We're bidding on drives for a national post's parcel hubs: lifts and pushers that start, stop and reverse all day. The post buys by open tender, about 3,000 drives a year. Our gear unit is settled; we still need a servomotor with brake that bolts straight onto it and carries the first pinion. It has to give 6.5 N m at standstill, 21.5 N m peak, 3,000 rpm and 2 kW from a 400 V inverter, in halls up to 40 °C. If the power goes, it must stop and hold 12 N m at its shaft, even when worn. The tender also wants IP65 (paper dust, hosing down), a winding temperature signal, 20,000 running hours, and a brake that the post's workshops can renew without setting up the drive again.

The gear unit has an 80 H7 bore in a face 120 across, with four M6 holes on a 100 mm circle at top, bottom and both sides. Its wheel wants a right-hand pinion: normal module 1.25, 23 teeth, 28° helix, 19 mm wide, mid-face 22 mm in front of the flange face. It runs in oil, in a room 40 mm deep. Behind the flange you have 380 mm of length, 120 mm above the axis, 70 below and 80 to each side, plugs included, cables not. Keep it under 15 kg. The cables end in M23 connectors, one for power and brake, one for signals. The cabinet gives the brake 180 V DC, and the inverter reads resolvers and the usual encoders.

Factory cost should stay near 450 euros. We wind, press, turn, mill, grind, cut gears, balance, weld and paint ourselves. Around us are foundries, forges, die casters, extruders, moulders, sinterers, hardeners and platers.

**Design reasoning**

## What a parcel lift asks of the motor

The pinion's pitch diameter is 1.25 × 23 / cos 28° = 32.6 mm. At 21.5 N m the mesh pushes with 1,320 N tangentially, 540 N radially and 700 N along the shaft. That makes 1,430 N across an overhung shaft end, and the thrust changes direction with the torque.

The second case is power loss: the brake must hold 12 N m with no supply. The third is heat: standstill torque in a 40 °C hall, with no air movement to count on.

## What stands behind what

| Choice | Taken | Alternative, and why it loses |
|---|---|---|
| Motor | permanent-magnet synchronous | a 2.2 kW cage motor weighs about 15 kg before it has a brake |
| Cooling | bare housing | fan and cowl add about 50 mm to 339, past the 380 limit, and draw in paper dust |
| Brake's place | behind the rear bearing | in front of the rotor, renewing it means dismantling the motor |
| Brake disc | lined on both faces | one face needs 12 / (0.28 × 0.033) = 1,300 N of springs; two need 650 N |
| Feedback | resolver | an optical encoder puts electronics beside a hot brake |
| Magnets | flat blocks | arcs must be profile-ground, which the cost target doesn't favour |

From the front come flange, rotor, rear shield, brake, resolver and cover. The brake's iron body is itself part of the outer wall, which saves a casing.

## Torque from a 60 mm rotor

The rotor is 60 mm across and 80 mm long. At 6.5 N m the shear in the air gap is 6.5 / (2π × 0.030² × 0.080) = 14 kPa, a reasonable level for an unventilated magnet motor. The glass band leaves 0.7 mm to the 62 mm stator bore.

There are 18 slots, six poles and nine coils of 68 turns. At 1.5 N m per A, standstill takes 4.3 A. Peak torque would take 14.3 A on a straight line; we allow 17 A for saturation. At 3,000 rpm the winding makes about 300 V, which leaves the inverter room below 400 V. Copper loss is 3 × 4.3² × 1.9 Ω = 105 W cold, and more when hot.

Eighteen slots against six poles cog every 20°. The two magnet rows are therefore turned 10° apart, so that their main cogging pulses oppose.

The stator pack is shrunk into the housing with 0.18 mm. At 200 °C the bore opens by 0.44 mm, so the pack slides in.

## The overhung pinion

The bearings' centres are 170.5 mm apart and the mesh acts 45.5 mm in front. The front bearing sees 1,430 × 216 / 170.5 = 1,810 N at peak. At 6.5 N m it carries about 550 N across and 210 N along, an equivalent of 0.72 kN. A 6205 (14 kN) then lasts (14 / 0.72)³ = 7,400 million turns, or 41,000 h. A 6005 of about 11.5 kN would give some 23,000 h, too little in hand.

Each ring of the 6205 is held between a shoulder and a circlip, with a picked shim, so that reversing thrust finds no float at the rings. The 6004 at the rear slides under a wave washer and takes up the shaft's growth.

The pinion sits on a 14 mm seat with a key and a circlip. The key carries 21.5 / 0.007 = 3,070 N over 11 × 2 mm, or 140 MPa. The relief behind the pinion has the shaft's highest nominal stress, so its root has a 0.5 mm radius. Peak torque bends its 13.6 mm core with up to 20.8 N m, or 84 MPa, and twists it with 43 MPa. With notch factors of 2.0 and 1.5 that makes √(168² + 3 × 65²) = 202 MPa. Quenched and tempered 42CrMo4 of 1,000 MPa bears about 350 MPa of reversing stress with a turned surface, a reserve of 1.7. C45 would cost less, but leave only 1.3. The keyway ends 2.5 mm in front of that shoulder. There 66 MPa of bending and 40 MPa of twist meet notch factors of about 3 and 1.8, which makes 234 MPa and a reserve of only 1.5.

## A brake that needs no setting

Six springs press a plate against the disc. At the wear limit each gives 126 N, so the brake holds 6 × 126 × 2 × 0.033 × 0.28 = 14 N m at a friction of 0.28, and 17.5 N m at 0.35.

Three spacer sleeves set the air gap: 13.2 mm of sleeve less 7.1 of lined disc and 5.7 of plate leaves 0.4 mm. With these lengths held to 0.02 or 0.03, nobody has to adjust it. The sleeves' tenons locate the brake on the rear shield, and their collars keep plate and springs together on the bench.

The toothed hub is 32 mm across. It can be pressed on with the rotor, because the rear shield's 34 mm bore passes over it.

## Keeping the resolver's zero

A key clocks the resolver's rotor. Its stator is turned to zero once and clamped. The resolver housing fits over a 4 mm dowel at 38 mm radius with 0.1 mm play. With the pilot's 0.03 mm, that lets it turn by 0.13 / 38, or about 0.2°, when it is refitted. The brake's tenons, with 0.06 mm of play at 43 mm radius, add 0.1° when the brake has been off. Two holes have only the general tolerance so far: the housing's for the dowel, where 0.1 mm adds 0.15°, and the dowel's own in the magnet body, whose place counts when a new brake comes. Both need closer limits.

## Oil, water and dust

A flinger runs in front of a 20 × 35 × 7 FKM lip seal. Five O-rings and four flat gaskets close the motor's own joints. The flange face has no seal in the model yet, and needs an O-ring or sealing compound against the gear unit's oil. Metal stops hold the gaskets' faces 0.8 mm apart, so no screw can crush them. Tie, ring and cover screws would leak past their heads, so they sit on copper rings.

## Pieces and processes

At 3,000 a year, die-casting tools pay back and replace most of the milling. The castings get mostly 1.2° of draft outside, more in their cores, and 0.5 mm of stock on turned faces. The front shield needs four slides round its neck.

| Piece | Material | Process |
|---|---|---|
| Housing | aluminium 6063-T6 | extruded, sawn, bored in one chucking |
| Shields, guide ring, resolver housing, cover, plug plate | aluminium A380 | die-cast, machined at seats and threads |
| Stator and rotor sheets | M400-50A | stamped |
| Slot liners, caps, phase separators | class F film with PET core | creased, cut off |
| Shaft | 42CrMo4, quenched and tempered | turned, ground |
| Pinion | 16MnCr5 | hobbed, case-hardened, bore ground |
| Brake hub | C45 | turned, hobbed |
| Friction plate; pressure plate | C45; S235 | laser-cut, ground |
| Brake disc; linings | 7075-T6; phenolic (bakelite) compound | turned, broached; hot-pressed |
| Magnet body | ductile iron | sand-cast, turned |
| Sleeves, flinger, end disc | 11SMnPb30 | turned |
| Balancing plates | brass C360 | turned |
| Tie screws | 23MnB4 | headed, rolled |
| Gaskets; grommet | NBR; silicone | die-cut; moulded |
| Brake springs; nameplate | spring steel; aluminium 1050-H14 | coiled; laser-cut |

Bearings, seal, circlips, keys, resolver and M23 connectors are bought in standard sizes, which suits a tender buyer's spares store.

## Leads

Phase leads of 1.5 mm² rise through an opening in the housing's top pad to the power plug; earth has its own M4 screw there. Brake and thermistor leads pass a silicone grommet in the rear shield, which keeps lining dust off the winding, and end in separate plugs. The 12-pin signal plug carries six resolver leads and two from the thermistors.

## Building it and opening it again

1. Shrink the wound stator into the housing.
2. Build the rotor with front shield, seal, pinion, rear bearing and brake hub, and guide it in.
3. Fit the rear shield and draw both shields together with four tie screws.
4. Add friction plate, disc and the pre-gauged brake.
5. Add guide ring, resolver and cover, then the top plug.

To renew the disc, take off the cover, the wired resolver housing, the resolver's rotor, the guide ring and the brake, in that order. The motor itself stays closed.

## Check against the brief

- **6.5 N m at 40 °C, 21.5 N m peak, 2 kW at 3,000 rpm on 400 V:** to be tested. The heat run is the open question, as 2 kW at 3,000 rpm takes 6.4 N m, nearly the standstill torque, with iron loss on top. At 120 °C the copper alone loses about 145 W; whether the bare housing sheds that has to be worked out first. If it doesn't, the pack must grow, and 41 mm of length are free.
- **Hold 12 N m when worn:** met, 14 N m at a gap of 0.8 mm and a friction of 0.28. Stops from full speed are to be tested.
- **180 V DC brake supply:** to be tested. Warm and 10 % under voltage, the coil pulls an estimated 950 N against at most 850 N of springs, which is a thin margin. If it doesn't pull in, the accelerator coil needs thicker wire.
- **20,000 h:** to be tested. Bearing fatigue gives 41,000 h at a steady 6.5 N m, and torque peaks shorten that; grease, lip seal and the shaft's reliefs are open too. Under reversing peak torque, the fatigue reserve is an estimated 1.7 behind the pinion, but 1.5 at its keyway's end, against the usual 1.5. The reliefs at the flinger's and the seal's seats, bent with 60 and 73 MPa, are drawn with sharp roots: each needs a radius and a sum of its own before release. If the shaft breaks there, a lift loses its brake.
- **IP65:** to be tested, once the flange face has its seal.
- **Temperature signal:** met, three thermistors.
- **Brake renewed without new set-up:** met for the air gap. The resolver's zero is to be tested: its housing returns within about 0.3° at the drawn sizes and on the same magnet body, and any play of its rotor's key adds to that. For a new body, the dowel's holes must first get their closer limits.
- **Gear unit:** met, with an 80 j6 shoulder, a 120 mm flange, 6.6 mm holes on 100 mm and the pinion as asked. The shaft reaches 34.5 of 40 mm.
- **Room:** met, 339 mm long, 108 above, 61 below, 73 to the side.
- **M23 connectors:** met.
- **Mass:** met, 13 kg at most.
- **450 euros:** not costed. Die castings, one extrusion, flat magnets and a brake without adjustment serve it.

Three hazards of the brake stay open. There is no hand release, so a power cut could leave someone pinned, and that need is missed: the cabinet needs a battery that opens the brake while a button is held, and on lifts the carriage must be caught first. The battery has to give 180 V at 2.9 A for 0.15 s, then 0.11 A; its place, its button and the carriage's catch have to be worked out with the post. The brake gap can be gauged only with the resolver housing and guide ring off, so a lift's brake could wear out unseen: every day, with the carriage set down, the inverter loads the closed brake with 12 N m, and locks the drive if it slips. If the brake doesn't open, the motor could grind the linings down until nothing holds. Each start is therefore limited to 12 N m, which the closed brake withstands, until the resolver has turned by 5°; if that takes more than 0.3 s, the inverter locks the drive. On a lift these 5° always go upwards: downwards, a load of 6.5 N m would add to the motor's 12, and 18.5 N m would drag the closed brake round unnoticed. These settings go out with every motor.

The model that follows doesn't have the battery release. We can't release the motor before its shaft is proven, nor let it drive a lift or pusher before the battery release and the inverter's brake checks have been shown to work.

design.py (build123d, millimetres) builds the pieces and their assembly, and ends with product, the parts list, where each made piece names the folder of its shop programs. Its other words: bodies: what moves as one, the first standing still; joins: how the copies of a body hold; joints: a tree, each at 0 in the pose drawn; after: joints that move first; stops: copies that meet at the end of a range; springs: their two ends; cables: drawn only; order: each copy with the way it comes from, and how far; show: about six seconds of the product at work; stands: false if it is held, hung or bolted down; mounted: what a wall, door or bench holds; part_of: the larger machine; yearly: how many are made in a year; spec: the ratings, loads, sizes and flows of such a product; drives: what moves each axis; tolerances: datums, sizes and fits that matter, by piece. Part 1 of 3:

FILE: design.py
"""Synchronous servomotor, 6.5 N m, with spring-applied brake, resolver and gearbox pinion."""

import functools
import math

from build123d import *


# Round pieces have the motor's axis as z, pointing to the rear, and y up. Names in _AT are stations behind the flange face.
AXIS_HEIGHT = 61
STOCK = 0.5  # on die-cast faces that are machined
DRAFT, CORE_DRAFT, DEEP_DRAFT = 1.2, 2.5, 1.8  # degrees: outside, inside, and in deep pockets
CAST_R, RIB_R = 0.8, 0.6  # in the corners of castings, and at the roots of their ribs and bosses
SLIP, SHIELD_SLIP = 0.03, 0.06  # play of a spigot in its register, and of the shields in the housing
LEAD_IN, BREAK, BORE_LEAD = 0.5, 0.3, 1.2  # chamfers; the length of one that an O-ring passes
DIAGONALS = (45, 135, 225, 315)
M5_CLEAR, M5_SINK_D, M5_SINK, M5_CORE = 5.5, 9.5, 5.5, 3.6
SCREW_HEADS, SOCKET_DEPTH = {3: (5.5, 2.5), 4: (7, 3), 5: (8.5, 4)}, 0.55  # ISO 4762: head and key; depth in diameters
GASKET, GASKET_GAP = 1, 0.8  # free and squeezed
CORD, GLAND_W, GLAND_DEPTH = 2, 2.7, 1.55  # O-rings and their grooves

# Front shield
FLANGE_D, FLANGE_T, FLANGE_PCD, FLANGE_HOLE = 120, 6.5, 100, 6.6
PILOT_D, PILOT_H = 80, 2.5  # centring shoulder, j6
RECESS_D, RECESS_FLOOR_D, RECESS_DEPTH, RECESS_RIBS, RIB, RIB_AT = 72, 68, 14, 8, 2, -1
NOSE_D, NOSE_AT = 41, -4.5
NECK_FRONT, NECK_REAR, NECK_R = 76, 71, 3.5
BASE_AT, BASE_W, BASE_BEVEL, BASE_D, BASE_EDGE, TIE_PITCH = 29, 102.5, 45, 112, 1.2, 88
BASE_PARTING = BASE_AT + 1.5
TIE_L, TIE_THREAD, TIE_SEAT = 162, 22, 192.5
SEALING_RING = 1  # copper, under the heads of the tie, ring and cover screws
SPIGOT_L, SPIGOT_BORE = 6, 95
SEAL_D, SEAL_OD, SEAL_W, SEAL_STOP_D = 20, 35, 7, 33.4  # DIN 3760
FRONT_BEARING, FRONT_BEARING_AT = (25, 52, 15), 16  # 6205: bore, outside, width
FRONT_BOSS_D, FRONT_BOSS_END, FRONT_STOP_D = 59, 38.5, 45
NECK_ROOM, NECK_BRIDGE, BASE_RIM, TIE_BOSS_D = 66, 7, 2.5, 8.5
BORE_CLIP = dict(groove=55, slot=2.15, t=2, lug=6.7, b=4.7, hole=2.5, gap=7.6)  # DIN 472 52 x 2
SHIM, OUTER_SHIM, INNER_SHIM = 0.3, (42.1, 51.9), (25.1, 34.9)  # DIN 988; they fill the play of both circlips against the helix's thrust
FRONT_BEARING_END = FRONT_BEARING_AT + FRONT_BEARING[2]
BORE_GROOVE_END = FRONT_BEARING_END + SHIM + BORE_CLIP["t"]

# Housing
HOUSING_AT, HOUSING_L, HOUSING_W, HOUSING_BEVEL, HOUSING_D = 42, 148, 104, 45, 114
PAD_W, PAD_TOP = 60, 58
FINE_GROOVES, FINE_FIRST, FINE_PITCH, FINE_R = 6, 28, 3, 0.9
FLUTE_ANGLES, FLUTE_W, FLUTE_DEPTH = (-17, -8.5, 0, 8.5, 17), 5, 0.8
FRONT_REGISTER, STATOR_D = 104, 105
OPENING_AT, OPENING_L, OPENING_W, OPENING_R = 166, 26, 28, 6.5  # for the leads
EARTH_AT = 134
LABEL_AT, LABEL_L, LABEL_W, LABEL_T = 63, 37, 47, 0.5

# Plug plate and plugs
PLATE_AT, PLATE_L, PLATE_W, PLATE_T, PLATE_R = 150.5, 75, 54, 10.5, 3
PLATE_SCREWS = [(at - PLATE_AT, side * 21.5) for at in (136, 172) for side in (-1, 1)]
PLATE_LID, PLATE_WALL, PLATE_LIP, PLATE_FOOT, PLUG_BOSS_L = 3.5, 5, 1.5, 7.5, 5
PLATE_THREAD = 6.7  # blind, so that no water passes
POWER_PLUG_AT, SIGNAL_PLUG_AT, SIGNAL_PLUG_ANGLE, SIGNAL_PAD, SIGNAL_PAD_W = 159.5, 283, 135, 55.5, 26
PLUG_FLANGE, PLUG_FLANGE_T, PLUG_PITCH, PLUG_FOOT, PLUG_BORE = 25.5, 3.5, 19.8, 9.5, 17
PLUG_D, PLUG_BARREL_D, PLUG_HEIGHT, PLUG_SHOULDER, PLUG_REACH = 26, 25, 26.5, 18, 41
PLUG_THREAD, CAP_RIM = 23, 2.5  # M23 x 1 under the caps
PLUG_PILOT_L, PLUG_PILOT_BORE = 3.5, 15
POWER_CAP, SIGNAL_CAP = (26, 29, 8), (28, 27.5, 24)  # length, rim, its corners

# Stator
STACK_AT, SHEETS, SHEET_T = 73, 160, 0.5
STACK_L = SHEETS * SHEET_T
STATOR_BORE, SLOTS = 62, 18
SHRINK = 0.18  # 0.145 at the top of H7; 0.05 of that is left with the housing at 110 C and the pack at 120 C, and holds 340 N m
WELD_GROOVES, WELD_R, WELD_DEPTH = (90, 210, 330), 2, 1  # behind teeth; the seams lie under the rim
TOOTH_W, SLOT_MOUTH, SLOT_TOP, SLOT_FLOOR, SLOT_R = 5.6, 2.5, 32.5, 45, 2
FILM_T, LINER_CUFF, LINER_GAP = 0.3, 3, 0.1  # liners, caps and phase separators
CAP_LAP, CAP_CREASE = 3.5, 0.4  # a slot cap laps its liner so far: the creepage from copper to tooth
RESIN_BEAD = 2
COIL_SPAN, HEAD_RISE, HEAD_H, INNER_TIER, OUTER_TIER, TIER_W = 3, 9, 22, 36.8, 45.5, 7
LACING_D, THERMISTOR_D, THERMISTOR_L = 0.8, 2.5, 6

# Rotor
POLES, BLOCKS, ROWS, SKEW = 6, 6, 2, 10
CROWN_CENTRE, CROWN_R, BLOCK_ANGLE = 9.9, 17, 13.2
MAGNET_W, MAGNET_T, MAGNET_L, POLE_RIB = 3.8, 3, STACK_L / ROWS, 0.8
WINDOW_IN, WINDOW_TIP, WINDOW_WEB, WINDOW_R = 16.3, 25.5, 1.6, 1.2
ROTOR_D, BAND_T, BALANCE_T, BALANCE_BORE = 60, 0.3, 4, 27.96  # the brass plates stay tight when hot
CORE_SEAT, CORE_PRESS = 28, 0.05
TONGUE_GROOVE, TONGUE_PLAY = 1.3, 0.1  # a tongue in each sheet clocks it and carries the torque

# Pinion and flinger
MODULE, TEETH, HELIX, PINION_AT, PINION_W = 1.25, 23, 28, -31.5, 19
FLINGER_D, FLINGER_AT, FLINGER_L, FLINGER_SEAT, FLINGER_CONE, FLINGER_RIM = 36, -11, 3.5, 17, 4, 1.5

# Rear shield and guide ring
COLLAR_AT, SHIELD_L, RING_END = HOUSING_AT + HOUSING_L, 18, 238
COLLAR_D, LOBE_W, LOBE_BEVEL, LOBE_WAIST = 122, 118, 46, (54.5, 26)
HUMP_R, HUMP_W, HUMP_SHOULDER, HUMP_ROOT, BAND_AT, BAND_RISE = 71.5, 66, 4, 1.5, 226, 1
EYE_AT, EYE_DEPTH, EYE_BOSS = 199, 4.5, 7  # tapped M4 for an outer earth lead
EYE_DRILLED = 5.6  # its core hole has a flat floor, so that the collar stays watertight
REAR_BEARING, REAR_BEARING_AT, REAR_BOSS_D, REAR_STOP_D = (20, 42, 12), 188, 51, 34  # 6004
WAVE_OD, WAVE_ID, WAVE_T, WAVE_H = 41.6, 35, 0.5, 2
WAVE_FREE, WAVE_NIP = 3.3, 0.2  # its free height; it is drawn so far into the ring that it presses on
BRAKE_SPIGOT_D, BRAKE_SPIGOT_L, HUB_ROOM_D, HUB_ROOM_AT = 105, 3, 48, 205.5
BRAKE_RIM_H, BRAKE_RIM_PLAY = 1.5, 0.8  # the spigot runs on as a rim round the friction plate
TAPPED = {3: 6, 4: 10, 5: 13}  # depth of blind threads
RING_SCREWS = [(side * 50.5, up * 38) for side in (-1, 1) for up in (-1, 1)]
COLLAR_WALL, DUCT_FLOOR, WINDOW_W, WINDOW_LOW, RING_RIBS = 4, 193, 32, 36, 6
GROMMET_Y, GROMMET_T, GROMMET_SQUEEZE, GROMMET_NOTCH, LEAD_LIFT = 45, 6, 0.2, 1.4, 1.2  # shuts the window against the brake's dust

# Inner plugs. Those of the brake and the thermistors stand 9 apart, their nearest poles 13.
BRAKE_WAYS, SENSOR_WAYS = dict(poles=3, pitch=4.2, w=13.6, h=6.5), dict(poles=2, pitch=2.5, w=6, h=4.5)
SOCKET_L, SOCKET_FOOT, SOCKET_LUG, INNER_PLUG_L, INNER_PLUG_NOSE = 10, 3.5, 3.5, 8, 6
DUCT_PLUGS_AT, DUCT_PLUGS_Y, DUCT_SCREW_X = 199, 59.5, 18
DUCT_SCREWS = [(side * DUCT_SCREW_X, DUCT_PLUGS_Y) for side in (1, -1)]

# Brake. With worn linings 6 springs x 126 N x 2 faces x 33 mm hold 14 N m down to a friction of 0.28, and 17.5 N m at 0.35.
# Warm and 10 % under its voltage, the coil pulls with 950 N across the worn gap; the springs give 850 N at most.
# Worn further, the brake stays shut from a gap of 2.1 at the latest; the plate passes over the hub, and is free up to a gap of 2.4.
BRAKE_AT = COLLAR_AT + SHIELD_L + BRAKE_SPIGOT_L
BRAKE_PLATE_D, FRICTION_T, FRICTION_BORE, PRESSURE_T, PRESSURE_BORE, AIR_GAP = 100, 2.8, 50, 5.7, 34, 0.4
DISC_D, DISC_T, DISC_COLLAR_D, DISC_COLLAR_L, DISC_FILLET, LINING_BORE, LINING_T, GLUE_LINE = 74, 3, 44, 7, 1.5, 58, 2, 0.05
LINED_T = DISC_T + 2 * (GLUE_LINE + LINING_T)
SPLINE_MODULE, SPLINE_TEETH, SPLINE_PLAY, HUB_AT, HUB_L, HUB_SEAT = 1, 30, 0.2, 206.5, 13, 17  # wave washer and rear shield pass over the fitted hub
BRAKE_PCD, BRAKE_SCREWS, SLEEVE_D, SLEEVE_BORE, SLEEVE_PLAY, SLEEVE_BREAK = 86, (30, 150, 270), 8.5, 5.3, 0.4, 0.3
SLEEVE_L = LINED_T + PRESSURE_T + AIR_GAP  # to the pole face; the gap comes out at 0.23 to 0.57
SLEEVE_SUNK, SLEEVE_PRESS = 6, 0.03  # in the magnet body
SLEEVE_COLLAR_D, SLEEVE_COLLAR_L = 10.5, LINED_T - 2  # keeps plate and springs on the brake while it is off the motor
TENON_SEAT, TENON_DEPTH, TENON_PLAY, TENON_L, TENON_CLEAR = 7.5, 3, 0.06, 2.5, 8  # the sleeves' tenons dowel the brake to the rear shield
REAM_STOCK, REAM_RUN = 0.2, 0.5  # a blind reamed hole is drilled so much smaller and deeper
SPRINGS, SPRING_D, SPRING_WIRE, SPRING_COILS, SPRING_FREE, POCKET_D, POCKET_DEPTH = 6, 8, 1.5, 10, 29.5, 8.5, 22
MAGNET_AT = BRAKE_AT + FRICTION_T + SLEEVE_L
BODY_D, BODY_L, BODY_BORE, BODY_GLAND, BODY_SLIP = 102, 41, 21, 7, 0.2
BODY_RECESS = BODY_L - 3
GROOVE_IN, GROOVE_OUT, GROOVE_DEPTH, COIL_ROOM, COIL_SPLIT = 23, 37, 27, 2.5, 28.5
LEAD_HOLE, LEAD_HOLE_ANGLE, LEAD_NOTCH_W, LEAD_NOTCH_DEPTH, LEAD_NOTCH_FROM = 6, 105, 10, 5, 34

# Resolver housing and cover
CAN_AT, CAN_L, CAN_D = MAGNET_AT + BODY_L, 38, 103
CAN_FLUTES, CAN_FLUTE_W, CAN_FLUTE_DEPTH = 36, 5.5, 1.1
COVER_L, COVER_D, COVER_LUG_H, COVER_LUG_SPAN = 28, 102.5, 4.5, 33
CAN_REGISTER, CAN_WEB, CAN_PILOT_D, CAN_PILOT_L, CAN_GASKET_D = 92, 4, 60, 2.5, 99
CAN_SCREWS, CAN_SCREW_PCD, CAN_THREAD = (15, 165, 285), 76, 10  # uneven, so that it fits one way
CAN_LEAD_HOLE, CAN_LEAD_R, SENSOR_BOSS = 8, 40.5, 90  # passes the thermistors' plug; the angle of its socket's boss
DOWEL_ANGLE, DOWEL_D, DOWEL_L, DOWEL_SUNK, DOWEL_PRESS, DOWEL_PLAY = 330, 4, 8, 4.5, 0.02, 0.1  # clocks the housing, so that the resolver keeps its zero
COVER_PCD, COVER_LIP, COVER_PLAY, COVER_WALL, COVER_SEAT, BOSS_D = 80, 4, 0.1, 3, 3.5, 10
RESOLVER_AT, RESOLVER_D, RESOLVER_L, RESOLVER_BORE, RESOLVER_GAP, RESOLVER_SEAT = CAN_AT + 6, 52.4, 26, 33, 0.5, 12  # size 21
CLAMP_PCD, CLAMPS, CLAMP_NIP = 61, (60, 180, 300), 0.3  # the resolver stands so far proud of the clamps' bosses
END_DISC_D, END_DISC_BORE, END_DISC_T = 17, 5.3, 3.5  # clamps the resolver's rotor

# Shaft: diameters and where each ends
TIP_AT, PINION_SEAT, COLLAR_SEAT = -34.5, 14, 31
PRESS, FLINGER_PRESS, BEARING_PRESS = 0.02, 0.04, 0.01  # of the keyed pinion and hub; of the flinger; of the inner rings, k5
KEY, KEY_SUNK, KEY_HUB, PINION_KEY_L, HUB_KEY_L = 5, 3, 2.3, 16, 12  # DIN 6885 A
RESOLVER_KEY, RESOLVER_KEY_SUNK, RESOLVER_KEY_HUB, RESOLVER_KEY_L = 4, 2.5, 1.8, 8  # DIN 6885 A; clocks the resolver to the magnets
CENTRE_THREAD, CENTRE_SINK, RELIEF_W, RELIEF_DEPTH = 13, 6.5, 1.5, 0.2  # M5 centre holes, DIN 332 D
UNDERCUT_R, UNDERCUT_RAMP, KEY_LAND = 0.5, 15, 1  # root and run-out (degrees) of the relief behind the pinion; between a relief and a keyway
STEPS = [  # behind the flinger
    (PINION_SEAT + PRESS, PINION_AT + PINION_W),
    (FLINGER_SEAT + FLINGER_PRESS, FLINGER_AT + FLINGER_L),
    (SEAL_D, FRONT_BEARING_AT - 4),
    (FRONT_BEARING[0] + BEARING_PRESS, FRONT_BEARING_END + SHIM),
    (COLLAR_SEAT, STACK_AT - BALANCE_T),
    (CORE_SEAT + CORE_PRESS, STACK_AT + STACK_L + BALANCE_T + 1),
    (25, REAR_BEARING_AT),
    (REAR_BEARING[0] + BEARING_PRESS, HUB_AT),
    (HUB_SEAT + PRESS, HUB_AT + HUB_L + 4),
    (16, RESOLVER_AT),
    (RESOLVER_SEAT - SLIP, RESOLVER_AT + RESOLVER_L - 1),
]
SHAFT_END = STEPS[-1][1]
GROUND = (0, 1, 2, 3, 5, 7, 8, 10)  # the steps that are seats
CLIPS = {  # DIN 471, by shaft diameter
    14: dict(groove=13.4, slot=1.1, t=1, lug=3.5, b=2.1, hole=1.7, wide=3.4, gap=3.3),
    17: dict(groove=16.2, slot=1.1, t=1, lug=3.8, b=2.3, hole=1.7, wide=3.4, gap=3.5),
    25: dict(groove=23.9, slot=1.3, t=1.2, lug=4.4, b=3, hole=2, wide=4, gap=4.2),
}
CLIP_GROOVES = {14: PINION_AT - CLIPS[14]["slot"], 25: FRONT_BEARING_AT - CLIPS[25]["t"], 17: HUB_AT + HUB_L}  # where each begins
KEYWAYS = [  # middle, length, width, shaft diameter, depth
    (PINION_AT + PINION_W - RELIEF_W - KEY_LAND - PINION_KEY_L / 2, PINION_KEY_L, KEY, PINION_SEAT, KEY_SUNK),
    (HUB_AT + HUB_L / 2, HUB_KEY_L, KEY, HUB_SEAT, KEY_SUNK),
    (RESOLVER_AT + RELIEF_W + KEY_LAND + RESOLVER_KEY_L / 2, RESOLVER_KEY_L, RESOLVER_KEY, RESOLVER_SEAT, RESOLVER_KEY_SUNK),
    (STACK_AT + STACK_L / 2 + 3, STACK_L + 12, KEY, CORE_SEAT, TONGUE_GROOVE),  # open to the rear
]

ON_BASE = (Align.CENTER, Align.CENTER, Align.MIN)
HANGING = (Align.CENTER, Align.CENTER, Align.MAX)


# ---------------------------------------------------------------- sketches


def polar(radius, angle):
    return radius * math.cos(math.radians(angle)), radius * math.sin(math.radians(angle))


def spun(point, angle):
    c, s = polar(1, angle)
    return point[0] * c - point[1] * s, point[0] * s + point[1] * c


def slope(length, angle):
    return length * math.tan(math.radians(angle))


def corners(pitch):
    return [spun((pitch / 2, pitch / 2), 90 * k) for k in range(4)]


def circle_of(diameter, angles):
    return [polar(diameter / 2, a) for a in angles]


def section(*points, plane=Plane.XZ):
    """Half section (r, z) of a round piece; a third figure rounds that corner."""
    with BuildSketch(plane) as half:
        with BuildLine():
            Polyline(*[p[:2] for p in points], close=True)
        make_face()
        for r, z, radius in (p for p in points if len(p) == 3):
            fillet(half.vertices().sort_by_distance((r, z, 0))[0], radius)
    return half.sketch


def ring_section(inside, outside, start, end):
    return section((inside / 2, start), (outside / 2, start), (outside / 2, end), (inside / 2, end))


def bevelled_square(width, bevel, bulge_d, z=0):
    """Square with bevelled corners and bulged sides."""
    with BuildSketch(Plane.XY.offset(z)) as outline:
        Polygon(*[spun(p, 90 * k) for k in range(4) for p in ((width / 2, bevel), (bevel, width / 2))], align=None)
        Circle(bulge_d / 2)
    return outline.sketch


def collar_outline(z=0, inset=0, rise=0):
    """Round collar with four corner lobes, and the hump over the brake's leads."""
    side, bevel, (waist_x, waist_y) = LOBE_W / 2 - inset, LOBE_BEVEL - inset / 2, LOBE_WAIST
    lobe = [(waist_x - inset, waist_y), (side, bevel), (bevel, side), (waist_y, waist_x - inset)]
    with BuildSketch(Plane.XY.offset(z)) as outline:
        Circle(HUMP_R - inset + rise)
        Rectangle(HUMP_W - 2 * inset + rise, 2 * HUMP_R, align=(Align.CENTER, Align.MIN), mode=Mode.INTERSECT)
        Polygon(*[spun(p, 90 * k) for k in range(4) for p in lobe], align=None)
        Rectangle(2 * bevel, side, align=(Align.CENTER, Align.MIN))
        Circle(COLLAR_D / 2 - inset)
        if not inset:
            fillet(outline.vertices().filter_by(lambda corner: corner.Y > side + 1), HUMP_SHOULDER)
            fillet(outline.vertices().filter_by(lambda corner: abs(corner.Y - side) < 0.01 and abs(corner.X) < bevel - 1), HUMP_ROOT)
    return outline.sketch


def collar_room(z, boss_d):
    """The hollow of the collar, round the bosses of the ring's screws."""
    with BuildSketch(Plane.XY.offset(z)) as room:
        add(collar_outline(inset=COLLAR_WALL))
        with Locations(*[(x + math.copysign(3, x), y) for x, y in RING_SCREWS]):
            SlotCenterToCenter(6, boss_d, mode=Mode.SUBTRACT)
        for amount in (1.5, -3.5, 2):  # rounds its corners
            offset(amount=amount)
    return room.sketch


def core(outline, depth, draft=DEEP_DRAFT):
    """A drafted core with a rounded tip; a negative depth goes down from the outline."""
    with BuildPart() as pin:
        extrude(outline, depth, taper=draft)
        fillet(pin.edges().group_by(Axis.Z)[-1 if depth > 0 else 0], CAST_R)
    return pin.part


def core_pin(d, mouth, floor):
    """Round core for a blind hole, d across at its mouth."""
    with BuildPart() as pin:
        revolve(section((0, mouth), (d / 2, mouth), (d / 2 - slope(abs(floor - mouth), CORE_DRAFT), floor, CAST_R), (0, floor)), Axis.Z)
    return pin.part


def screw_well(top, seat, bottom):
    """Cored counterbore and clearance hole for an M5 socket screw."""
    wide, narrow = M5_SINK_D / 2 + 0.2, M5_CLEAR / 2
    with BuildPart() as well:
        revolve(section((0, top), (wide + slope(top - seat, DEEP_DRAFT), top), (wide, seat, 0.4), (narrow, seat), (narrow + slope(seat - bottom, DEEP_DRAFT), bottom), (0, bottom)), Axis.Z)
    return well.part


def reamed_hole(d, depth):
    """Blind, down from z = 0, with a lead-in and room under the reamer."""
    r, drilled = d / 2, (d - REAM_STOCK) / 2
    with BuildPart() as hole:
        revolve(section((0, 0), (r + BREAK, 0), (r, -BREAK), (r, -depth), (drilled, -depth), (drilled, -depth - REAM_RUN), (0, -depth - REAM_RUN)), Axis.Z)
    return hole.part


def rings(part, *places):
    """The round edges about the axis at those (r, z), within a millimetre of radius."""
    near = lambda p: any(abs(math.hypot(p.X, p.Y) - r) < 1 and abs(p.Z - z) < 0.01 for r, z in places)
    return part.edges().filter_by(GeomType.CIRCLE).filter_by(lambda edge: near(edge @ 0) and near(edge @ 0.5))


def joint_edges(part, *levels):
    """The outlines of the turned joint faces at those levels."""
    flats = part.faces().filter_by(Axis.Z)
    faces = [flats.filter_by(lambda face: abs(face.center().Z - z) < 0.01).sort_by(lambda face: face.bounding_box().diagonal)[-1] for z in levels]
    return [edge for face in faces for edge in face.outer_wire().edges()]


def flute_radius(width, depth):
    return width**2 / (8 * depth) + depth / 2


def fluted_drum(diameter, start, end, plain=()):
    """Drum that tapers to the rear, with a flute every ten degrees except in the plain sectors (middle, span)."""
    shrink, radius = slope(end - start, DRAFT), flute_radius(CAN_FLUTE_W, CAN_FLUTE_DEPTH)
    angles = [(k + 0.5) * 360 / CAN_FLUTES for k in range(CAN_FLUTES)]
    with BuildPart() as drum:
        with Locations((0, 0, start)):
            Cone(diameter / 2, diameter / 2 - shrink, end - start, align=ON_BASE)
        for angle in (a for a in angles if all(abs(a - middle) > span / 2 for middle, span in plain)):
            with Locations(Rot(0, 0, angle) * Pos(diameter / 2 - CAN_FLUTE_DEPTH + radius, 0, start) * Rot(0, -DRAFT, 0) * Pos(0, 0, -1)):
                Cylinder(radius, end - start + 2, align=ON_BASE, mode=Mode.SUBTRACT)
    return drum.part


def tooth_flank(module, teeth, helix=0, grow=0, steps=4):
    """(radius, half angle) up one involute flank, 20 degrees; grow widens the tooth all round."""
    transverse = math.atan(slope(1, 20) / math.cos(math.radians(helix)))
    pitch = module * teeth / math.cos(math.radians(helix)) / 2
    base, root, tip = pitch * math.cos(transverse), pitch - 1.25 * module, pitch + module + grow
    involute = lambda a: math.tan(a) - a
    half = lambda r: math.degrees(math.pi / (2 * teeth) + grow / pitch / 2 + involute(transverse) - involute(math.acos(min(base / r, 1))))
    low = root + (module / 2 if grow else 0)
    return [(r, half(r)) for r in (low + (tip - low) * k / steps for k in range(steps + 1))]


def gear_outline(module, teeth, helix=0, grow=0):
    flank, step = tooth_flank(module, teeth, helix, grow), 360 / teeth
    with BuildSketch() as gear:
        with BuildLine():
            for k in range(teeth):
                up = [polar(r, k * step - a) for r, a in flank]
                down = [polar(r, k * step + a) for r, a in flank[::-1]]
                Spline(*up)
                RadiusArc(up[-1], down[0], -flank[-1][0])
                Spline(*down)
                RadiusArc(down[-1], polar(flank[0][0], (k + 1) * step - flank[0][1]), -flank[0][0])
        make_face()
    return gear.sketch


def keyed_bore(bore, length):
    """Bore with lead-ins and a DIN 6885 keyway at +y."""
    with BuildPart() as hole:
        r = bore / 2
        revolve(section((0, 0), (r + LEAD_IN, 0), (r, LEAD_IN), (r, length - LEAD_IN), (r + LEAD_IN, length), (0, length)), Axis.Z)
        Box(KEY, r + KEY_HUB, length, align=(Align.CENTER, Align.MIN, Align.MIN))
    return hole.part


def spigot_profile(register, foot, way):
    """(r, z) of a spigot with an O-ring groove, from its foot to its end."""
    r = (register - SHIELD_SLIP) / 2
    floor = register / 2 - GLAND_DEPTH
    along = [(r, 0), (r, 1.3), (floor, 1.3), (floor, 1.3 + GLAND_W), (r, 1.3 + GLAND_W), (r, SPIGOT_L - LEAD_IN), (r - LEAD_IN, SPIGOT_L)]
    return [(radius, foot + way * z) for radius, z in along]


GLAND_MIDDLE = 1.3 + GLAND_W / 2


# ---------------------------------------------------------------- front shield

SEAL_AT = NOSE_AT + LEAD_IN
BASE_FLOOR = BASE_AT + 4


@functools.cache
def front_shield_casting():
    flange_back = lambda r: FLANGE_T + slope(FLANGE_D / 2 - r, 1.5)
    base_front = lambda r: BASE_AT - slope(70 - r, 2.5)
    spigot_r, spigot_end = FRONT_REGISTER / 2 + STOCK, HOUSING_AT + SPIGOT_L + STOCK
    with BuildPart() as shield:
        extrude(bevelled_square(BASE_W, BASE_BEVEL, BASE_D, BASE_PARTING), BASE_AT - 3.5 - BASE_PARTING)
        revolve(section((0, BASE_AT - 4), (70, BASE_AT - 4), (70, BASE_AT), (0, base_front(0))), Axis.Z, mode=Mode.SUBTRACT)
        fillet(shield.faces().filter_by(GeomType.CONE).edges().filter_by(lambda edge: edge.center().Z > base_front(BASE_W / 2 - 1)), BASE_EDGE)
        extrude(bevelled_square(BASE_W, BASE_BEVEL, BASE_D, BASE_PARTING), HOUSING_AT + STOCK - BASE_PARTING, taper=DRAFT)
        with BuildSketch(Plane.XY.offset(FLANGE_T)):
            RectangleRounded(NECK_FRONT, NECK_FRONT, NECK_R + (NECK_FRONT - NECK_REAR) / 2)
        extrude(amount=BASE_AT - FLANGE_T, taper=math.degrees(math.atan((NECK_FRONT - NECK_REAR) / 2 / (BASE_AT - FLANGE_T))))
        revolve(section((0, -PILOT_H - STOCK), (PILOT_D / 2 + STOCK - 0.2, -PILOT_H - STOCK), (PILOT_D / 2 + STOCK, -STOCK), (FLANGE_D / 2 + STOCK - 0.2, -STOCK),
                        (FLANGE_D / 2 + STOCK, FLANGE_T), (FLANGE_D / 2, FLANGE_T), (0, flange_back(0))), Axis.Z)
        blend = lambda z: shield.edges().filter_by(lambda e: abs(e.center().Z - z) < 1 and NECK_REAR / 2 - 1 < max(abs((e @ 0.5).X), abs((e @ 0.5).Y)) + 2 and max(abs((e @ 0.5).X), abs((e @ 0.5).Y)) < NECK_FRONT / 2 + 1)
        fillet(blend(base_front(40)), 3)
        fillet(blend(flange_back(42)), 2)
        revolve(section((0, HOUSING_AT), (spigot_r + 0.2, HOUSING_AT), (spigot_r, spigot_end), (0, spigot_end)), Axis.Z)
        fillet(rings(shield, (spigot_r, HOUSING_AT + STOCK), (PILOT_D / 2 + STOCK, -STOCK)), STOCK)
        # oil side: ribbed recess round the seal boss
        revolve(section((0, NOSE_AT - STOCK), (NOSE_D / 2 - 0.3, NOSE_AT - STOCK), (NOSE_D / 2, -PILOT_H - STOCK), (0, -PILOT_H - STOCK)), Axis.Z)
        add(front_recess(), mode=Mode.SUBTRACT)
        # motor side: ribbed dish round the bearing boss
        add(front_dish(), mode=Mode.SUBTRACT)
        seat = FRONT_BEARING[1] / 2 - STOCK
        revolve(section((0, NOSE_AT - STOCK), (SEAL_OD / 2 - STOCK, NOSE_AT - STOCK), (SEAL_STOP_D / 2 - STOCK, SEAL_AT + SEAL_W + 2), (FRONT_STOP_D / 2 - 1, FRONT_BEARING_AT - 3, 1),
                        (FRONT_STOP_D / 2 - STOCK, FRONT_BEARING_AT + STOCK), (seat - 0.6, FRONT_BEARING_AT + STOCK, CAST_R), (seat + 0.2, FRONT_BOSS_END + 1), (0, FRONT_BOSS_END + 1)), Axis.Z, mode=Mode.SUBTRACT)
        # the neck and the base's corners are cored from the rear
        add(core(neck_pockets(BASE_FLOOR + 1, NECK_ROOM, FRONT_BOSS_D + 0.4), RECESS_DEPTH + 3 - BASE_FLOOR - 1), mode=Mode.SUBTRACT)
        add(core(neck_pockets(RECESS_DEPTH + 3, NECK_ROOM - 2.8, RECESS_D + 1), -RECESS_DEPTH + 1), mode=Mode.SUBTRACT)
        add(core(base_pockets(), BASE_FLOOR - HOUSING_AT - STOCK, CORE_DRAFT), mode=Mode.SUBTRACT)
    return shield.part


def neck_pockets(z, width, inner_d):
    with BuildSketch(Plane.XY.offset(z)) as pockets:
        Rectangle(width, width)
        Circle(inner_d / 2, mode=Mode.SUBTRACT)
        with PolarLocations(0, 2, angular_range=180):
            Rectangle(width, NECK_BRIDGE, mode=Mode.SUBTRACT)
        fillet(pockets.vertices(), 1.45)
    return pockets.sketch


def base_pockets():
    with BuildSketch(Plane.XY.offset(HOUSING_AT + STOCK)) as pockets:
        Rectangle(BASE_W - 2 * BASE_RIM, BASE_W - 2 * BASE_RIM)
        Circle(FRONT_REGISTER / 2 + 1, mode=Mode.SUBTRACT)
        with PolarLocations(TIE_PITCH / math.sqrt(2) + 5, 4, 45):
            SlotCenterToCenter(10, TIE_BOSS_D, mode=Mode.SUBTRACT)
        for amount in (-1.4, 1.4):  # rounds their corners
            offset(amount=amount)
    return pockets.sketch


def radial_ribs(angles, inner, outer, root, top):
    """Drafted ribs that rise from the level root to the level top."""
    with BuildPart() as ribs:
        for angle in angles:
            with BuildSketch(Plane((*polar(inner, angle), 0), x_dir=(*polar(1, angle + 90), 0), z_dir=(*polar(1, angle), 0))):
                wide = RIB / 2 + slope(abs(top - root), CORE_DRAFT)
                with BuildLine():
                    Polyline((-wide, root), (wide, root), (RIB / 2, top), (-RIB / 2, top), close=True)
                make_face()
            extrude(amount=outer - inner, dir=(*polar(1, angle), 0))
    return ribs.part


def flank_edges(part):
    """The edges of the flat, upright faces that ribs and bosses leave in a core."""
    return part.faces().filter_by(GeomType.PLANE).filter_by(Axis.Z, reverse=True).edges()


def front_recess():
    mouth = -PILOT_H - STOCK
    with BuildPart() as recess:
        revolve(section((NOSE_D / 2, mouth), (RECESS_D / 2, mouth), (RECESS_FLOOR_D / 2, RECESS_DEPTH, 1.2), (RECESS_FLOOR_D / 2 - 3.5, RECESS_DEPTH, 1.2), (NOSE_D / 2 + 1, 4, 5)), Axis.Z)
        add(radial_ribs(range(0, 360, 360 // RECESS_RIBS), NOSE_D / 2, RECESS_D / 2 + 1, RECESS_DEPTH + 1, RIB_AT), mode=Mode.SUBTRACT)
        fillet(flank_edges(recess).filter_by(lambda edge: edge.center().Z > RIB_AT + 0.1), CAST_R)
    return recess.part


def front_dish():
    top = HOUSING_AT + SPIGOT_L + STOCK
    with BuildPart() as dish:
        revolve(section((0, top), (0, FRONT_BOSS_END + STOCK), (FRONT_BOSS_D / 2, FRONT_BOSS_END + STOCK), (FRONT_BOSS_D / 2 + 0.2, BASE_FLOOR + 1), (NECK_ROOM / 2 - 1.5, BASE_FLOOR), (SPIGOT_BORE / 2 - 0.7, BASE_FLOOR, 2), (SPIGOT_BORE / 2, top)), Axis.Z)
        add(radial_ribs(range(0, 360, 90), FRONT_BOSS_D / 2 - 1, SPIGOT_BORE / 2 + 1, BASE_FLOOR - 1, FRONT_BOSS_END - 0.3), mode=Mode.SUBTRACT)
        fillet(flank_edges(dish).filter_by(lambda edge: edge.center().Z < FRONT_BOSS_END - 0.4), RIB_R)
    return dish.part


def make_front_shield():
    seat, seal_stop, rim = FRONT_BEARING[1] / 2, SEAL_AT + SEAL_W, FLANGE_D / 2
    with BuildPart() as shield:
        add(front_shield_casting())
        # the gear unit's side: nose, centring shoulder 80 j6, flange face and rim
        revolve(section((0, NOSE_AT - 2), (rim + 2, NOSE_AT - 2), (rim + 2, FLANGE_T + 1), (rim - BREAK - 1, FLANGE_T + 1), (rim, FLANGE_T - BREAK), (rim, LEAD_IN), (rim - LEAD_IN, 0), (PILOT_D / 2, 0),
                        (PILOT_D / 2, LEAD_IN - PILOT_H), (PILOT_D / 2 - LEAD_IN, -PILOT_H), (RECESS_D / 2 - 2, -PILOT_H), (RECESS_D / 2 - 2, NOSE_AT), (0, NOSE_AT)), Axis.Z, mode=Mode.SUBTRACT)
        # the housing's side: face and spigot
        revolve(section((75, HOUSING_AT), *spigot_profile(FRONT_REGISTER, HOUSING_AT, 1), (40, HOUSING_AT + SPIGOT_L), (40, HOUSING_AT + 9), (75, HOUSING_AT + 9)), Axis.Z, mode=Mode.SUBTRACT)
        # seal seat, bearing seat and circlip groove
        revolve(section((0, NOSE_AT), (SEAL_OD / 2 + 0.3, NOSE_AT), (SEAL_OD / 2, NOSE_AT + 0.8), (SEAL_OD / 2, seal_stop), (SEAL_STOP_D / 2, seal_stop), (SEAL_STOP_D / 2, FRONT_BEARING_AT - 2),
                        (FRONT_STOP_D / 2, FRONT_BEARING_AT - 2), (FRONT_STOP_D / 2, FRONT_BEARING_AT), (seat, FRONT_BEARING_AT), (seat, FRONT_BOSS_END - LEAD_IN), (seat + LEAD_IN, FRONT_BOSS_END),
                        (FRONT_BOSS_D / 2 + 1, FRONT_BOSS_END), (FRONT_BOSS_D / 2 + 1, FRONT_BOSS_END + 1), (0, FRONT_BOSS_END + 1)), Axis.Z, mode=Mode.SUBTRACT)
        revolve(ring_section(FRONT_STOP_D, BORE_CLIP["groove"], BORE_GROOVE_END - BORE_CLIP["slot"], BORE_GROOVE_END), Axis.Z, mode=Mode.SUBTRACT)
        chamfer(joint_edges(shield, HOUSING_AT) + rings(shield, (NOSE_D / 2, NOSE_AT), (RECESS_D / 2, -PILOT_H)), BREAK)
        with Locations(*[Pos(x, y) * Rot(180, 0, 0) for x, y in circle_of(FLANGE_PCD, range(0, 360, 90))]):
            CounterSinkHole(FLANGE_HOLE / 2, FLANGE_HOLE / 2 + BREAK, FLANGE_T + 2, 90)
        with Locations(*[(x, y, BASE_AT - 1) for x, y in corners(TIE_PITCH)]):
            Cylinder(5 / 2, HOUSING_AT, align=ON_BASE, mode=Mode.SUBTRACT)  # M5
    return shield.part


# ---------------------------------------------------------------- housing, plug plate, nameplate


@functools.cache
def housing_profile():
    radius = flute_radius(FLUTE_W, FLUTE_DEPTH)
    fine = [(HOUSING_W / 2 + 0.2, side * (FINE_FIRST + k * FINE_PITCH)) for k in range(FINE_GROOVES) for side in (-1, 1)]
    with BuildSketch() as profile:
        add(bevelled_square(HOUSING_W, HOUSING_BEVEL, HOUSING_D))
        with Locations(*[p for k in range(4) for p in (spun(q, 90 * k) for q in fine) if abs(p[0]) > PAD_W / 2 + 2 or p[1] < 0]):
            Circle(FINE_R, mode=Mode.SUBTRACT)
        with Locations(*[polar(HOUSING_D / 2 - FLUTE_DEPTH + radius, side + a) for side in (0, 180, 270) for a in FLUTE_ANGLES]):
            Circle(radius, mode=Mode.SUBTRACT)
        Rectangle(PAD_W, PAD_TOP, align=(Align.CENTER, Align.MIN))
        fillet(profile.vertices().group_by(Axis.Y)[-1], 0.6)
        Circle(FRONT_REGISTER / 2 - STOCK, mode=Mode.SUBTRACT)
        with Locations(*corners(TIE_PITCH)):
            Circle(M5_CLEAR / 2 + 0.25, mode=Mode.SUBTRACT)
    return profile.sketch


def make_housing():
    front, rear, stop = FRONT_REGISTER / 2, STATOR_D / 2, STACK_AT - HOUSING_AT
    pad = Plane((0, PAD_TOP, -HOUSING_AT), x_dir=(0, 0, 1), z_dir=(0, 1, 0))  # x: stations
    with BuildPart() as housing:
        extrude(housing_profile(), HOUSING_L)
        chamfer(joint_edges(housing, 0, HOUSING_L), BREAK)
        # one bore for both shields and the stator, which stops on its step
        revolve(section((0, 0), (front + LEAD_IN, 0), (front, BORE_LEAD), (front, stop), (rear, stop), (rear, HOUSING_L - BORE_LEAD), (rear + LEAD_IN, HOUSING_L), (0, HOUSING_L)), Axis.Z, mode=Mode.SUBTRACT)
        with BuildSketch(pad):
            with Locations((OPENING_AT, 0)):
                RectangleRounded(OPENING_L, OPENING_W, OPENING_R)
            with Locations((EARTH_AT, 0)):
                Circle(4 / 2)  # M4
        extrude(amount=-14, mode=Mode.SUBTRACT)
        chamfer(housing.faces().sort_by(Axis.Y)[-1].inner_wires().sort_by(SortBy.LENGTH)[-1].edges(), BREAK)  # the leads pass it
        with Locations(*[pad.location * Pos(PLATE_AT + x, y) for x, y in PLATE_SCREWS]):
            Hole(5 / 2, PLATE_THREAD)  # M5
    return housing.part


PLUG_ON_PLATE = POWER_PLUG_AT - PLATE_AT


def plate_room():
    with BuildSketch(Plane.XY.offset(GASKET_GAP)) as room:
        Rectangle(PLATE_L - 2 * PLATE_WALL, PLATE_W - 2 * PLATE_WALL)
        with Locations(*[(x, y + math.copysign(BOSS_D / 2, y)) for x, y in PLATE_SCREWS]):
            SlotCenterToCenter(BOSS_D, BOSS_D + 2, rotation=90, mode=Mode.SUBTRACT)
        for amount in (-1.8, 1.8):  # rounds its corners
            offset(amount=amount)
    return core(room.sketch, PLATE_T - PLATE_LID - GASKET_GAP, CORE_DRAFT + 1)


def plate_recess(inset=0):
    """The gasket's room: inside the lip, and inside the feet that the screws clamp."""
    with BuildSketch() as recess:
        RectangleRounded(PLATE_L - 2 * (PLATE_LIP + inset), PLATE_W - 2 * (PLATE_LIP + inset), PLATE_R - 1)
        with Locations(*[(x, y + math.copysign(BOSS_D / 2, y)) for x, y in PLATE_SCREWS]):
            SlotCenterToCenter(BOSS_D, PLATE_FOOT + 2 * inset, rotation=90, mode=Mode.SUBTRACT)
    return recess.sketch


@functools.cache
def plug_plate_casting():
    with BuildPart() as plate:
        with BuildSketch():
            RectangleRounded(PLATE_L, PLATE_W, PLATE_R)
        extrude(amount=PLATE_T, taper=DRAFT + 0.3)
        fillet(plate.edges().group_by(Axis.Z)[-1], 0.8)
        extrude(plate_recess(), GASKET_GAP, taper=5, mode=Mode.SUBTRACT)
        add(plate_room(), mode=Mode.SUBTRACT)
        with BuildSketch(Plane.XY.offset(PLATE_T - PLATE_LID)):  # bosses for the plug's screws
            with Locations(*[(PLUG_ON_PLATE + x, y) for x, y in corners(PLUG_PITCH)]):
                Circle(3.6)
        extrude(amount=-PLUG_BOSS_L, taper=5)
        fillet(plate.edges().filter_by(GeomType.CIRCLE).filter_by(lambda edge: edge.is_closed).group_by(Axis.Z)[-1], RIB_R)
        with Locations((PLUG_ON_PLATE, 0, PLATE_T)):
            Cone(PLUG_BORE / 2 + 0.3, PLUG_BORE / 2, PLATE_LID + 1, align=HANGING, mode=Mode.SUBTRACT)
        with Locations(*PLATE_SCREWS):  # cored, then drilled
            Cone(M5_CLEAR / 2 - 0.7, M5_CLEAR / 2 - 0.3, PLATE_T, align=ON_BASE, mode=Mode.SUBTRACT)
    return plate.part


def make_plug_plate():
    with BuildPart() as plate:
        add(plug_plate_casting())
        with BuildSketch():
            with Locations(*PLATE_SCREWS):
                Circle(M5_CLEAR / 2)
        extrude(amount=PLATE_T, mode=Mode.SUBTRACT)
        with Locations(*[(PLUG_ON_PLATE + x, y, PLATE_T) for x, y in corners(PLUG_PITCH)]):
            Hole(3 / 2, TAPPED[3])  # M3
    return plate.part


def make_plate_gasket():
    with BuildPart() as gasket:
        with BuildSketch():
            add(plate_recess(0.2))
            RectangleRounded(PLATE_L - 2 * PLATE_WALL, 30, 3, mode=Mode.SUBTRACT)
        extrude(amount=GASKET)
    return gasket.part


def make_nameplate():
    with BuildPart() as label:
        with BuildSketch():
            RectangleRounded(LABEL_L, LABEL_W, 1.5)
        extrude(amount=LABEL_T)
    return label.part


# ---------------------------------------------------------------- rear shield and guide ring

REAR_SEAT = REAR_BEARING_AT - COLLAR_AT  # the shield's z = 0 lies on the housing
REAR_STOP = REAR_SEAT + REAR_BEARING[2] + WAVE_H
BRAKE_FACE = SHIELD_L + BRAKE_SPIGOT_L
BRAKE_RIM, BRAKE_RIM_BORE = BRAKE_FACE + BRAKE_RIM_H, BRAKE_PLATE_D + BRAKE_RIM_PLAY
DISH_FLOOR, DISH_RIB_AT, BRAKE_BOSS_AT = BRAKE_FACE - 5, 7, 6


@functools.cache
def rear_shield_casting():
    front, back, seat = -SPIGOT_L - STOCK, BRAKE_FACE + STOCK, REAR_BEARING[1] / 2 - STOCK
    with BuildPart() as shield:
        extrude(collar_outline(SHIELD_L + STOCK), -SHIELD_L - 2 * STOCK, taper=DRAFT)
        revolve(section((0, front), (STATOR_D / 2 + STOCK, front), (STATOR_D / 2 + STOCK + 0.2, 0), (BRAKE_SPIGOT_D / 2 + STOCK + 0.2, SHIELD_L), (BRAKE_SPIGOT_D / 2 + STOCK, BRAKE_RIM + STOCK),
                        (BRAKE_RIM_BORE / 2 - STOCK, BRAKE_RIM + STOCK), (BRAKE_RIM_BORE / 2 - STOCK - 0.2, back, STOCK), (0, back)), Axis.Z)
        fillet(rings(shield, (STATOR_D / 2 + STOCK, -STOCK)), STOCK)
        add(rear_dish(), mode=Mode.SUBTRACT)
        room = HUB_ROOM_AT - COLLAR_AT
        revolve(section((0, front), (seat + 0.2, front), (seat + 0.2, REAR_SEAT - 2), (seat - 0.4, REAR_STOP - STOCK, CAST_R), (REAR_STOP_D / 2, REAR_STOP - STOCK), (REAR_STOP_D / 2 + 0.2, room),
                        (HUB_ROOM_D / 2 - 0.4, room, 1), (HUB_ROOM_D / 2, back), (0, back)), Axis.Z, mode=Mode.SUBTRACT)
        # the collar is hollow from the rear; under the hump it opens into the dish
        add(collar_hollow(), mode=Mode.SUBTRACT)
        add(duct_window(), mode=Mode.SUBTRACT)
        with Locations(*circle_of(BRAKE_PCD, BRAKE_SCREWS)):
            add(core_pin(M5_CORE, back, BRAKE_FACE - 9), mode=Mode.SUBTRACT)
        with BuildSketch(Plane.XY.offset(DUCT_FLOOR - COLLAR_AT)):  # the sockets' bosses
            with Locations(*[(x, y + 1) for x, y in DUCT_SCREWS]):
                SlotCenterToCenter(2, 8.5, rotation=90)
        extrude(amount=DUCT_PLUGS_AT - DUCT_FLOOR, taper=5)
    return shield.part


def collar_hollow():
    top, floor, inner = SHIELD_L + STOCK, DUCT_FLOOR - COLLAR_AT, BRAKE_SPIGOT_D / 2 + STOCK + 0.2
    with BuildPart() as hollow:
        add(core(collar_room(top, BOSS_D - 1.5), floor - top))
        root = inner + slope(top - floor, DEEP_DRAFT)
        revolve(section((0, top), (inner, top), (root, floor, CAST_R), (root + 1, floor), (root + 1, floor - 1), (0, floor - 1)), Axis.Z, mode=Mode.SUBTRACT)
        with BuildSketch(Plane.XY.offset(floor)):
            with Locations(Rot(0, 0, SIGNAL_PLUG_ANGLE) * Pos(BEVEL_OUT - EYE_BOSS, 0)):
                RectangleRounded(EYE_BOSS, BOSS_D, 2.5, align=(Align.MIN, Align.CENTER))
        extrude(amount=top - floor, taper=DEEP_DRAFT, mode=Mode.SUBTRACT)
    return hollow.part


def duct_window():
    with BuildPart() as window:
        with BuildSketch(Plane.XY.offset(BRAKE_RIM + STOCK)):
            with Locations((0, WINDOW_LOW)):
                RectangleRounded(WINDOW_W, DUCT_PLUGS_Y - WINDOW_LOW, 3, align=(Align.CENTER, Align.MIN))
        extrude(amount=DUCT_FLOOR - COLLAR_AT - BRAKE_RIM - STOCK, taper=CORE_DRAFT)
    return window.part


def pole_offsets(ways):
    """From a socket's screw to each of its poles."""
    return [SOCKET_LUG + ways["w"] / 2 + (k - (ways["poles"] - 1) / 2) * ways["pitch"] for k in range(ways["poles"])]


def make_grommet():
    """A comb that straddles the leads on the duct's floor, y = 0; the friction plate bears on its back."""
    height = BRAKE_AT - DUCT_FLOOR + GROMMET_SQUEEZE
    half = lambda y: WINDOW_W / 2 - slope(COLLAR_AT + BRAKE_RIM + STOCK - DUCT_FLOOR - y, CORE_DRAFT) + GROMMET_SQUEEZE
    notches = [x - DUCT_SCREW_X for x in pole_offsets(SENSOR_WAYS)] + [DUCT_SCREW_X - x for x in pole_offsets(BRAKE_WAYS)]
    with BuildPart() as grommet:
        with BuildSketch():
            Polygon((-half(0), 0), (half(0), 0), (half(height), height), (-half(height), height), align=None)
            with Locations(*[(x, 0) for x in notches]):
                SlotCenterToCenter(2 * LEAD_LIFT, GROMMET_NOTCH, rotation=90, mode=Mode.SUBTRACT)
        extrude(amount=GROMMET_T)
    return grommet.part


def rear_dish():
    front = -SPIGOT_L - STOCK
    with BuildPart() as dish:
        revolve(section((0, front), (SPIGOT_BORE / 2 + 0.8, front), (SPIGOT_BORE / 2, DISH_FLOOR, 2), (REAR_BOSS_D / 2 + 3, DISH_FLOOR, 2), (REAR_BOSS_D / 2, REAR_SEAT - 1 - STOCK), (0, REAR_SEAT - 1 - STOCK)), Axis.Z)
        add(radial_ribs(BRAKE_SCREWS, REAR_BOSS_D / 2 - 1, SPIGOT_BORE / 2 + 1, DISH_FLOOR + 1, DISH_RIB_AT), mode=Mode.SUBTRACT)
        with BuildSketch(Plane.XY.offset(DISH_FLOOR)):
            for angle in BRAKE_SCREWS:
                with Locations(Rot(0, 0, angle) * Pos(BRAKE_PCD / 2 + 3, 0)):
                    SlotCenterToCenter(6, BOSS_D - 1.5)
        extrude(amount=BRAKE_BOSS_AT - DISH_FLOOR, taper=CORE_DRAFT, mode=Mode.SUBTRACT)
        fillet(flank_edges(dish).filter_by(lambda edge: edge.center().Z > DISH_RIB_AT + 0.1), RIB_R)
    return dish.part


BEVEL_OUT = (LOBE_W / 2 + LOBE_BEVEL) / math.sqrt(2)


def make_rear_shield():
    seat, mouth, spigot = REAR_BEARING[1] / 2, REAR_SEAT - 1, (BRAKE_SPIGOT_D - SLIP) / 2
    with BuildPart() as shield:
        add(rear_shield_casting())
        # both faces with their spigots, and the bearing seat
        revolve(section((80, 0), *spigot_profile(STATOR_D, 0, -1), (40, -SPIGOT_L), (40, -9), (80, -9)), Axis.Z, mode=Mode.SUBTRACT)
        revolve(section((80, SHIELD_L), (spigot, SHIELD_L), (spigot, BRAKE_RIM - LEAD_IN), (spigot - LEAD_IN, BRAKE_RIM), (BRAKE_RIM_BORE / 2 + BREAK, BRAKE_RIM), (BRAKE_RIM_BORE / 2, BRAKE_RIM - BREAK),
                        (BRAKE_RIM_BORE / 2, BRAKE_FACE), (0, BRAKE_FACE), (0, BRAKE_RIM + 2), (80, BRAKE_RIM + 2)), Axis.Z, mode=Mode.SUBTRACT)
        revolve(section((0, mouth - 2), (REAR_BOSS_D / 2 + 2, mouth - 2), (REAR_BOSS_D / 2 + 2, mouth), (seat + LEAD_IN, mouth), (seat, mouth + LEAD_IN), (seat, REAR_STOP), (0, REAR_STOP)), Axis.Z, mode=Mode.SUBTRACT)
        chamfer(joint_edges(shield, 0, SHIELD_L), BREAK)
        with Locations(*[(x, y, SHIELD_L) for x, y in corners(TIE_PITCH)]):
            CounterBoreHole(M5_CLEAR / 2, M5_SINK_D / 2, COLLAR_AT + SHIELD_L - TIE_SEAT)
        with Locations(*[(x, y, SHIELD_L) for x, y in RING_SCREWS]):
            Hole(5 / 2, TAPPED[5])  # M5
        with Locations(*[(x, y, BRAKE_FACE) for x, y in circle_of(BRAKE_PCD, BRAKE_SCREWS)]):
            Hole(5 / 2, BRAKE_FACE - BRAKE_BOSS_AT + 1)  # M5
            add(reamed_hole(TENON_SEAT, TENON_DEPTH), mode=Mode.SUBTRACT)
        with Locations(*[(x, y, DUCT_PLUGS_AT - COLLAR_AT) for x, y in DUCT_SCREWS]):
            Hole(3 / 2, TAPPED[3])  # M3
        with Locations(Rot(0, 0, SIGNAL_PLUG_ANGLE) * Pos(BEVEL_OUT, 0, EYE_AT - COLLAR_AT) * Rot(0, 90, 0)):
            Hole(4 / 2, EYE_DEPTH)  # M4
    return shield.part

RING_AT = COLLAR_AT + SHIELD_L + GASKET_GAP
RING_L, RING_PARTING = RING_END - RING_AT, BAND_AT - RING_AT  # the ring's z = 0 lies on its gasket
RING_FRONT, RING_REGISTER_L = -GASKET_GAP - STOCK, BRAKE_SPIGOT_L + BRAKE_RIM_H - GASKET_GAP + 0.5
RING_BACK, RING_MOUTH, RING_LIP, LIP_R = 6.5, 1.6, 1.6, 3.5


@functools.cache
def guide_ring_casting():
    with BuildPart() as ring:
        extrude(collar_outline(RING_PARTING), RING_FRONT - RING_PARTING, taper=DRAFT)
        extrude(collar_outline(RING_PARTING, rise=BAND_RISE), RING_L - RING_PARTING, taper=DRAFT)
        fillet(ring.edges().group_by(Axis.Z)[-1], CAST_R)
        # hollow, with ribs that are bored to the shield's spigot
        add(ring_hollow(), mode=Mode.SUBTRACT)
        revolve(section((0, RING_FRONT), (BODY_D / 2 + 0.8, RING_FRONT), (BODY_D / 2 - STOCK, RING_L - RING_BACK), (BODY_D / 2 - 0.8, RING_L - RING_MOUTH), (BODY_D / 2 + 0.8, RING_L), (0, RING_L)), Axis.Z, mode=Mode.SUBTRACT)
        with Locations(*RING_SCREWS):
            add(screw_well(RING_L, RING_L - M5_SINK, RING_FRONT), mode=Mode.SUBTRACT)
    return ring.part


def ring_hollow():
    with BuildPart() as hollow:
        add(core(collar_room(RING_FRONT, BOSS_D + 0.5), RING_L - RING_BACK - RING_FRONT))
        add(radial_ribs(range(0, 360, 360 // RING_RIBS), BODY_D / 2 - 2, HUMP_R, RING_L - RING_BACK + 1, RING_FRONT), mode=Mode.SUBTRACT)
    return hollow.part


def gasket_recess(inset=0):
    """Inside the lip on which the guide ring seats."""
    with BuildSketch() as recess:
        add(collar_outline(inset=RING_LIP))
        for amount in (-LIP_R, LIP_R - inset):  # rounds its corners
            offset(amount=amount)
    return recess.sketch


def make_guide_ring():
    bore, register = BODY_D / 2, BRAKE_SPIGOT_D / 2
    with BuildPart() as ring:
        add(guide_ring_casting())
        # lip, register and the bore for the magnet body
        revolve(section((0, -2), (80, -2), (80, -GASKET_GAP), (register + LEAD_IN + GASKET_GAP, -GASKET_GAP), (register, LEAD_IN), (register, RING_REGISTER_L), (bore + LEAD_IN, RING_REGISTER_L),
                        (bore + LEAD_IN, RING_L - RING_BACK), (bore, RING_L - RING_BACK + BORE_LEAD), (bore, RING_L), (0, RING_L)), Axis.Z, mode=Mode.SUBTRACT)
        extrude(gasket_recess(), -GASKET_GAP, mode=Mode.SUBTRACT)
    return ring.part


def make_ring_gasket():
    with BuildPart() as gasket:
        with BuildSketch():
            add(gasket_recess(0.2))
            add(collar_room(0, M5_CLEAR + 6.5), mode=Mode.SUBTRACT)
            with Locations(*RING_SCREWS):
                Circle(M5_CLEAR / 2, mode=Mode.SUBTRACT)
        extrude(amount=GASKET)
    return gasket.part




DOWEL_PLACE = polar(CAN_SCREW_PCD / 2, DOWEL_ANGLE)


def make_magnet_body():
    r, floor = (BODY_D - BODY_SLIP) / 2, BODY_D / 2 - GLAND_DEPTH
    pilot, bore = CAN_PILOT_D / 2, BODY_BORE / 2
    with BuildPart() as body:
        revolve(section((bore, 0), (r - LEAD_IN, 0), (r, LEAD_IN), (r, BODY_GLAND), (floor, BODY_GLAND), (floor, BODY_GLAND + GLAND_W), (r, BODY_GLAND + GLAND_W), (r, BODY_L - LEAD_IN), (r - LEAD_IN, BODY_L),
                        (pilot + LEAD_IN, BODY_L), (pilot, BODY_L - LEAD_IN), (pilot, BODY_RECESS), (bore, BODY_RECESS)), Axis.Z)
        revolve(coil_groove(), Axis.Z, mode=Mode.SUBTRACT)
        with PolarLocations(BRAKE_PCD / 2, SPRINGS):
            Cylinder(POCKET_D / 2, POCKET_DEPTH, align=ON_BASE, mode=Mode.SUBTRACT)
        with Locations(*[(x, y, BODY_L) for x, y in circle_of(BRAKE_PCD, BRAKE_SCREWS)]):
            CounterBoreHole(M5_CLEAR / 2, M5_SINK_D / 2, M5_SINK)
        with Locations(*[Pos(x, y) * Rot(180, 0, 0) for x, y in circle_of(BRAKE_PCD, BRAKE_SCREWS)]):
            CounterSinkHole(SLEEVE_D / 2, SLEEVE_D / 2 + BREAK, SLEEVE_SUNK, 90)
        with Locations(*[(x, y, BODY_L) for x, y in circle_of(CAN_SCREW_PCD, CAN_SCREWS)]):
            Hole(5 / 2, CAN_THREAD)  # M5
        with Locations((*DOWEL_PLACE, BODY_L)):
            add(reamed_hole(DOWEL_D - DOWEL_PRESS, DOWEL_SUNK), mode=Mode.SUBTRACT)
        # the coil's leads leave by the notch, the thermistors' pass through the hole
        with Locations((*polar(BRAKE_PCD / 2, LEAD_HOLE_ANGLE), BODY_L)):
            Hole(LEAD_HOLE / 2)
        with Locations((0, LEAD_NOTCH_FROM, 0)):
            Box(LEAD_NOTCH_W, BODY_D / 2, LEAD_NOTCH_DEPTH, align=(Align.CENTER, Align.MIN, Align.MIN), mode=Mode.SUBTRACT)
    return body.part


def coil_groove(start=0):
    lean = lambda z: slope(z, 2)
    return section((GROOVE_IN + lean(start), start), (GROOVE_OUT - lean(start), start), (GROOVE_OUT - lean(GROOVE_DEPTH), GROOVE_DEPTH, 3), (GROOVE_IN + lean(GROOVE_DEPTH), GROOVE_DEPTH, 3))


def coil_section(inner, outer):
    return ring_section(2 * inner, 2 * outer, COIL_ROOM, GROOVE_DEPTH - COIL_ROOM)


def make_accelerator_coil():
    with BuildPart() as coil:
        revolve(coil_section(GROOVE_IN + COIL_ROOM, COIL_SPLIT), Axis.Z)
    return coil.part


def make_holding_coil():
    with BuildPart() as coil:
        revolve(coil_section(COIL_SPLIT, GROOVE_OUT - COIL_ROOM), Axis.Z)
    return coil.part
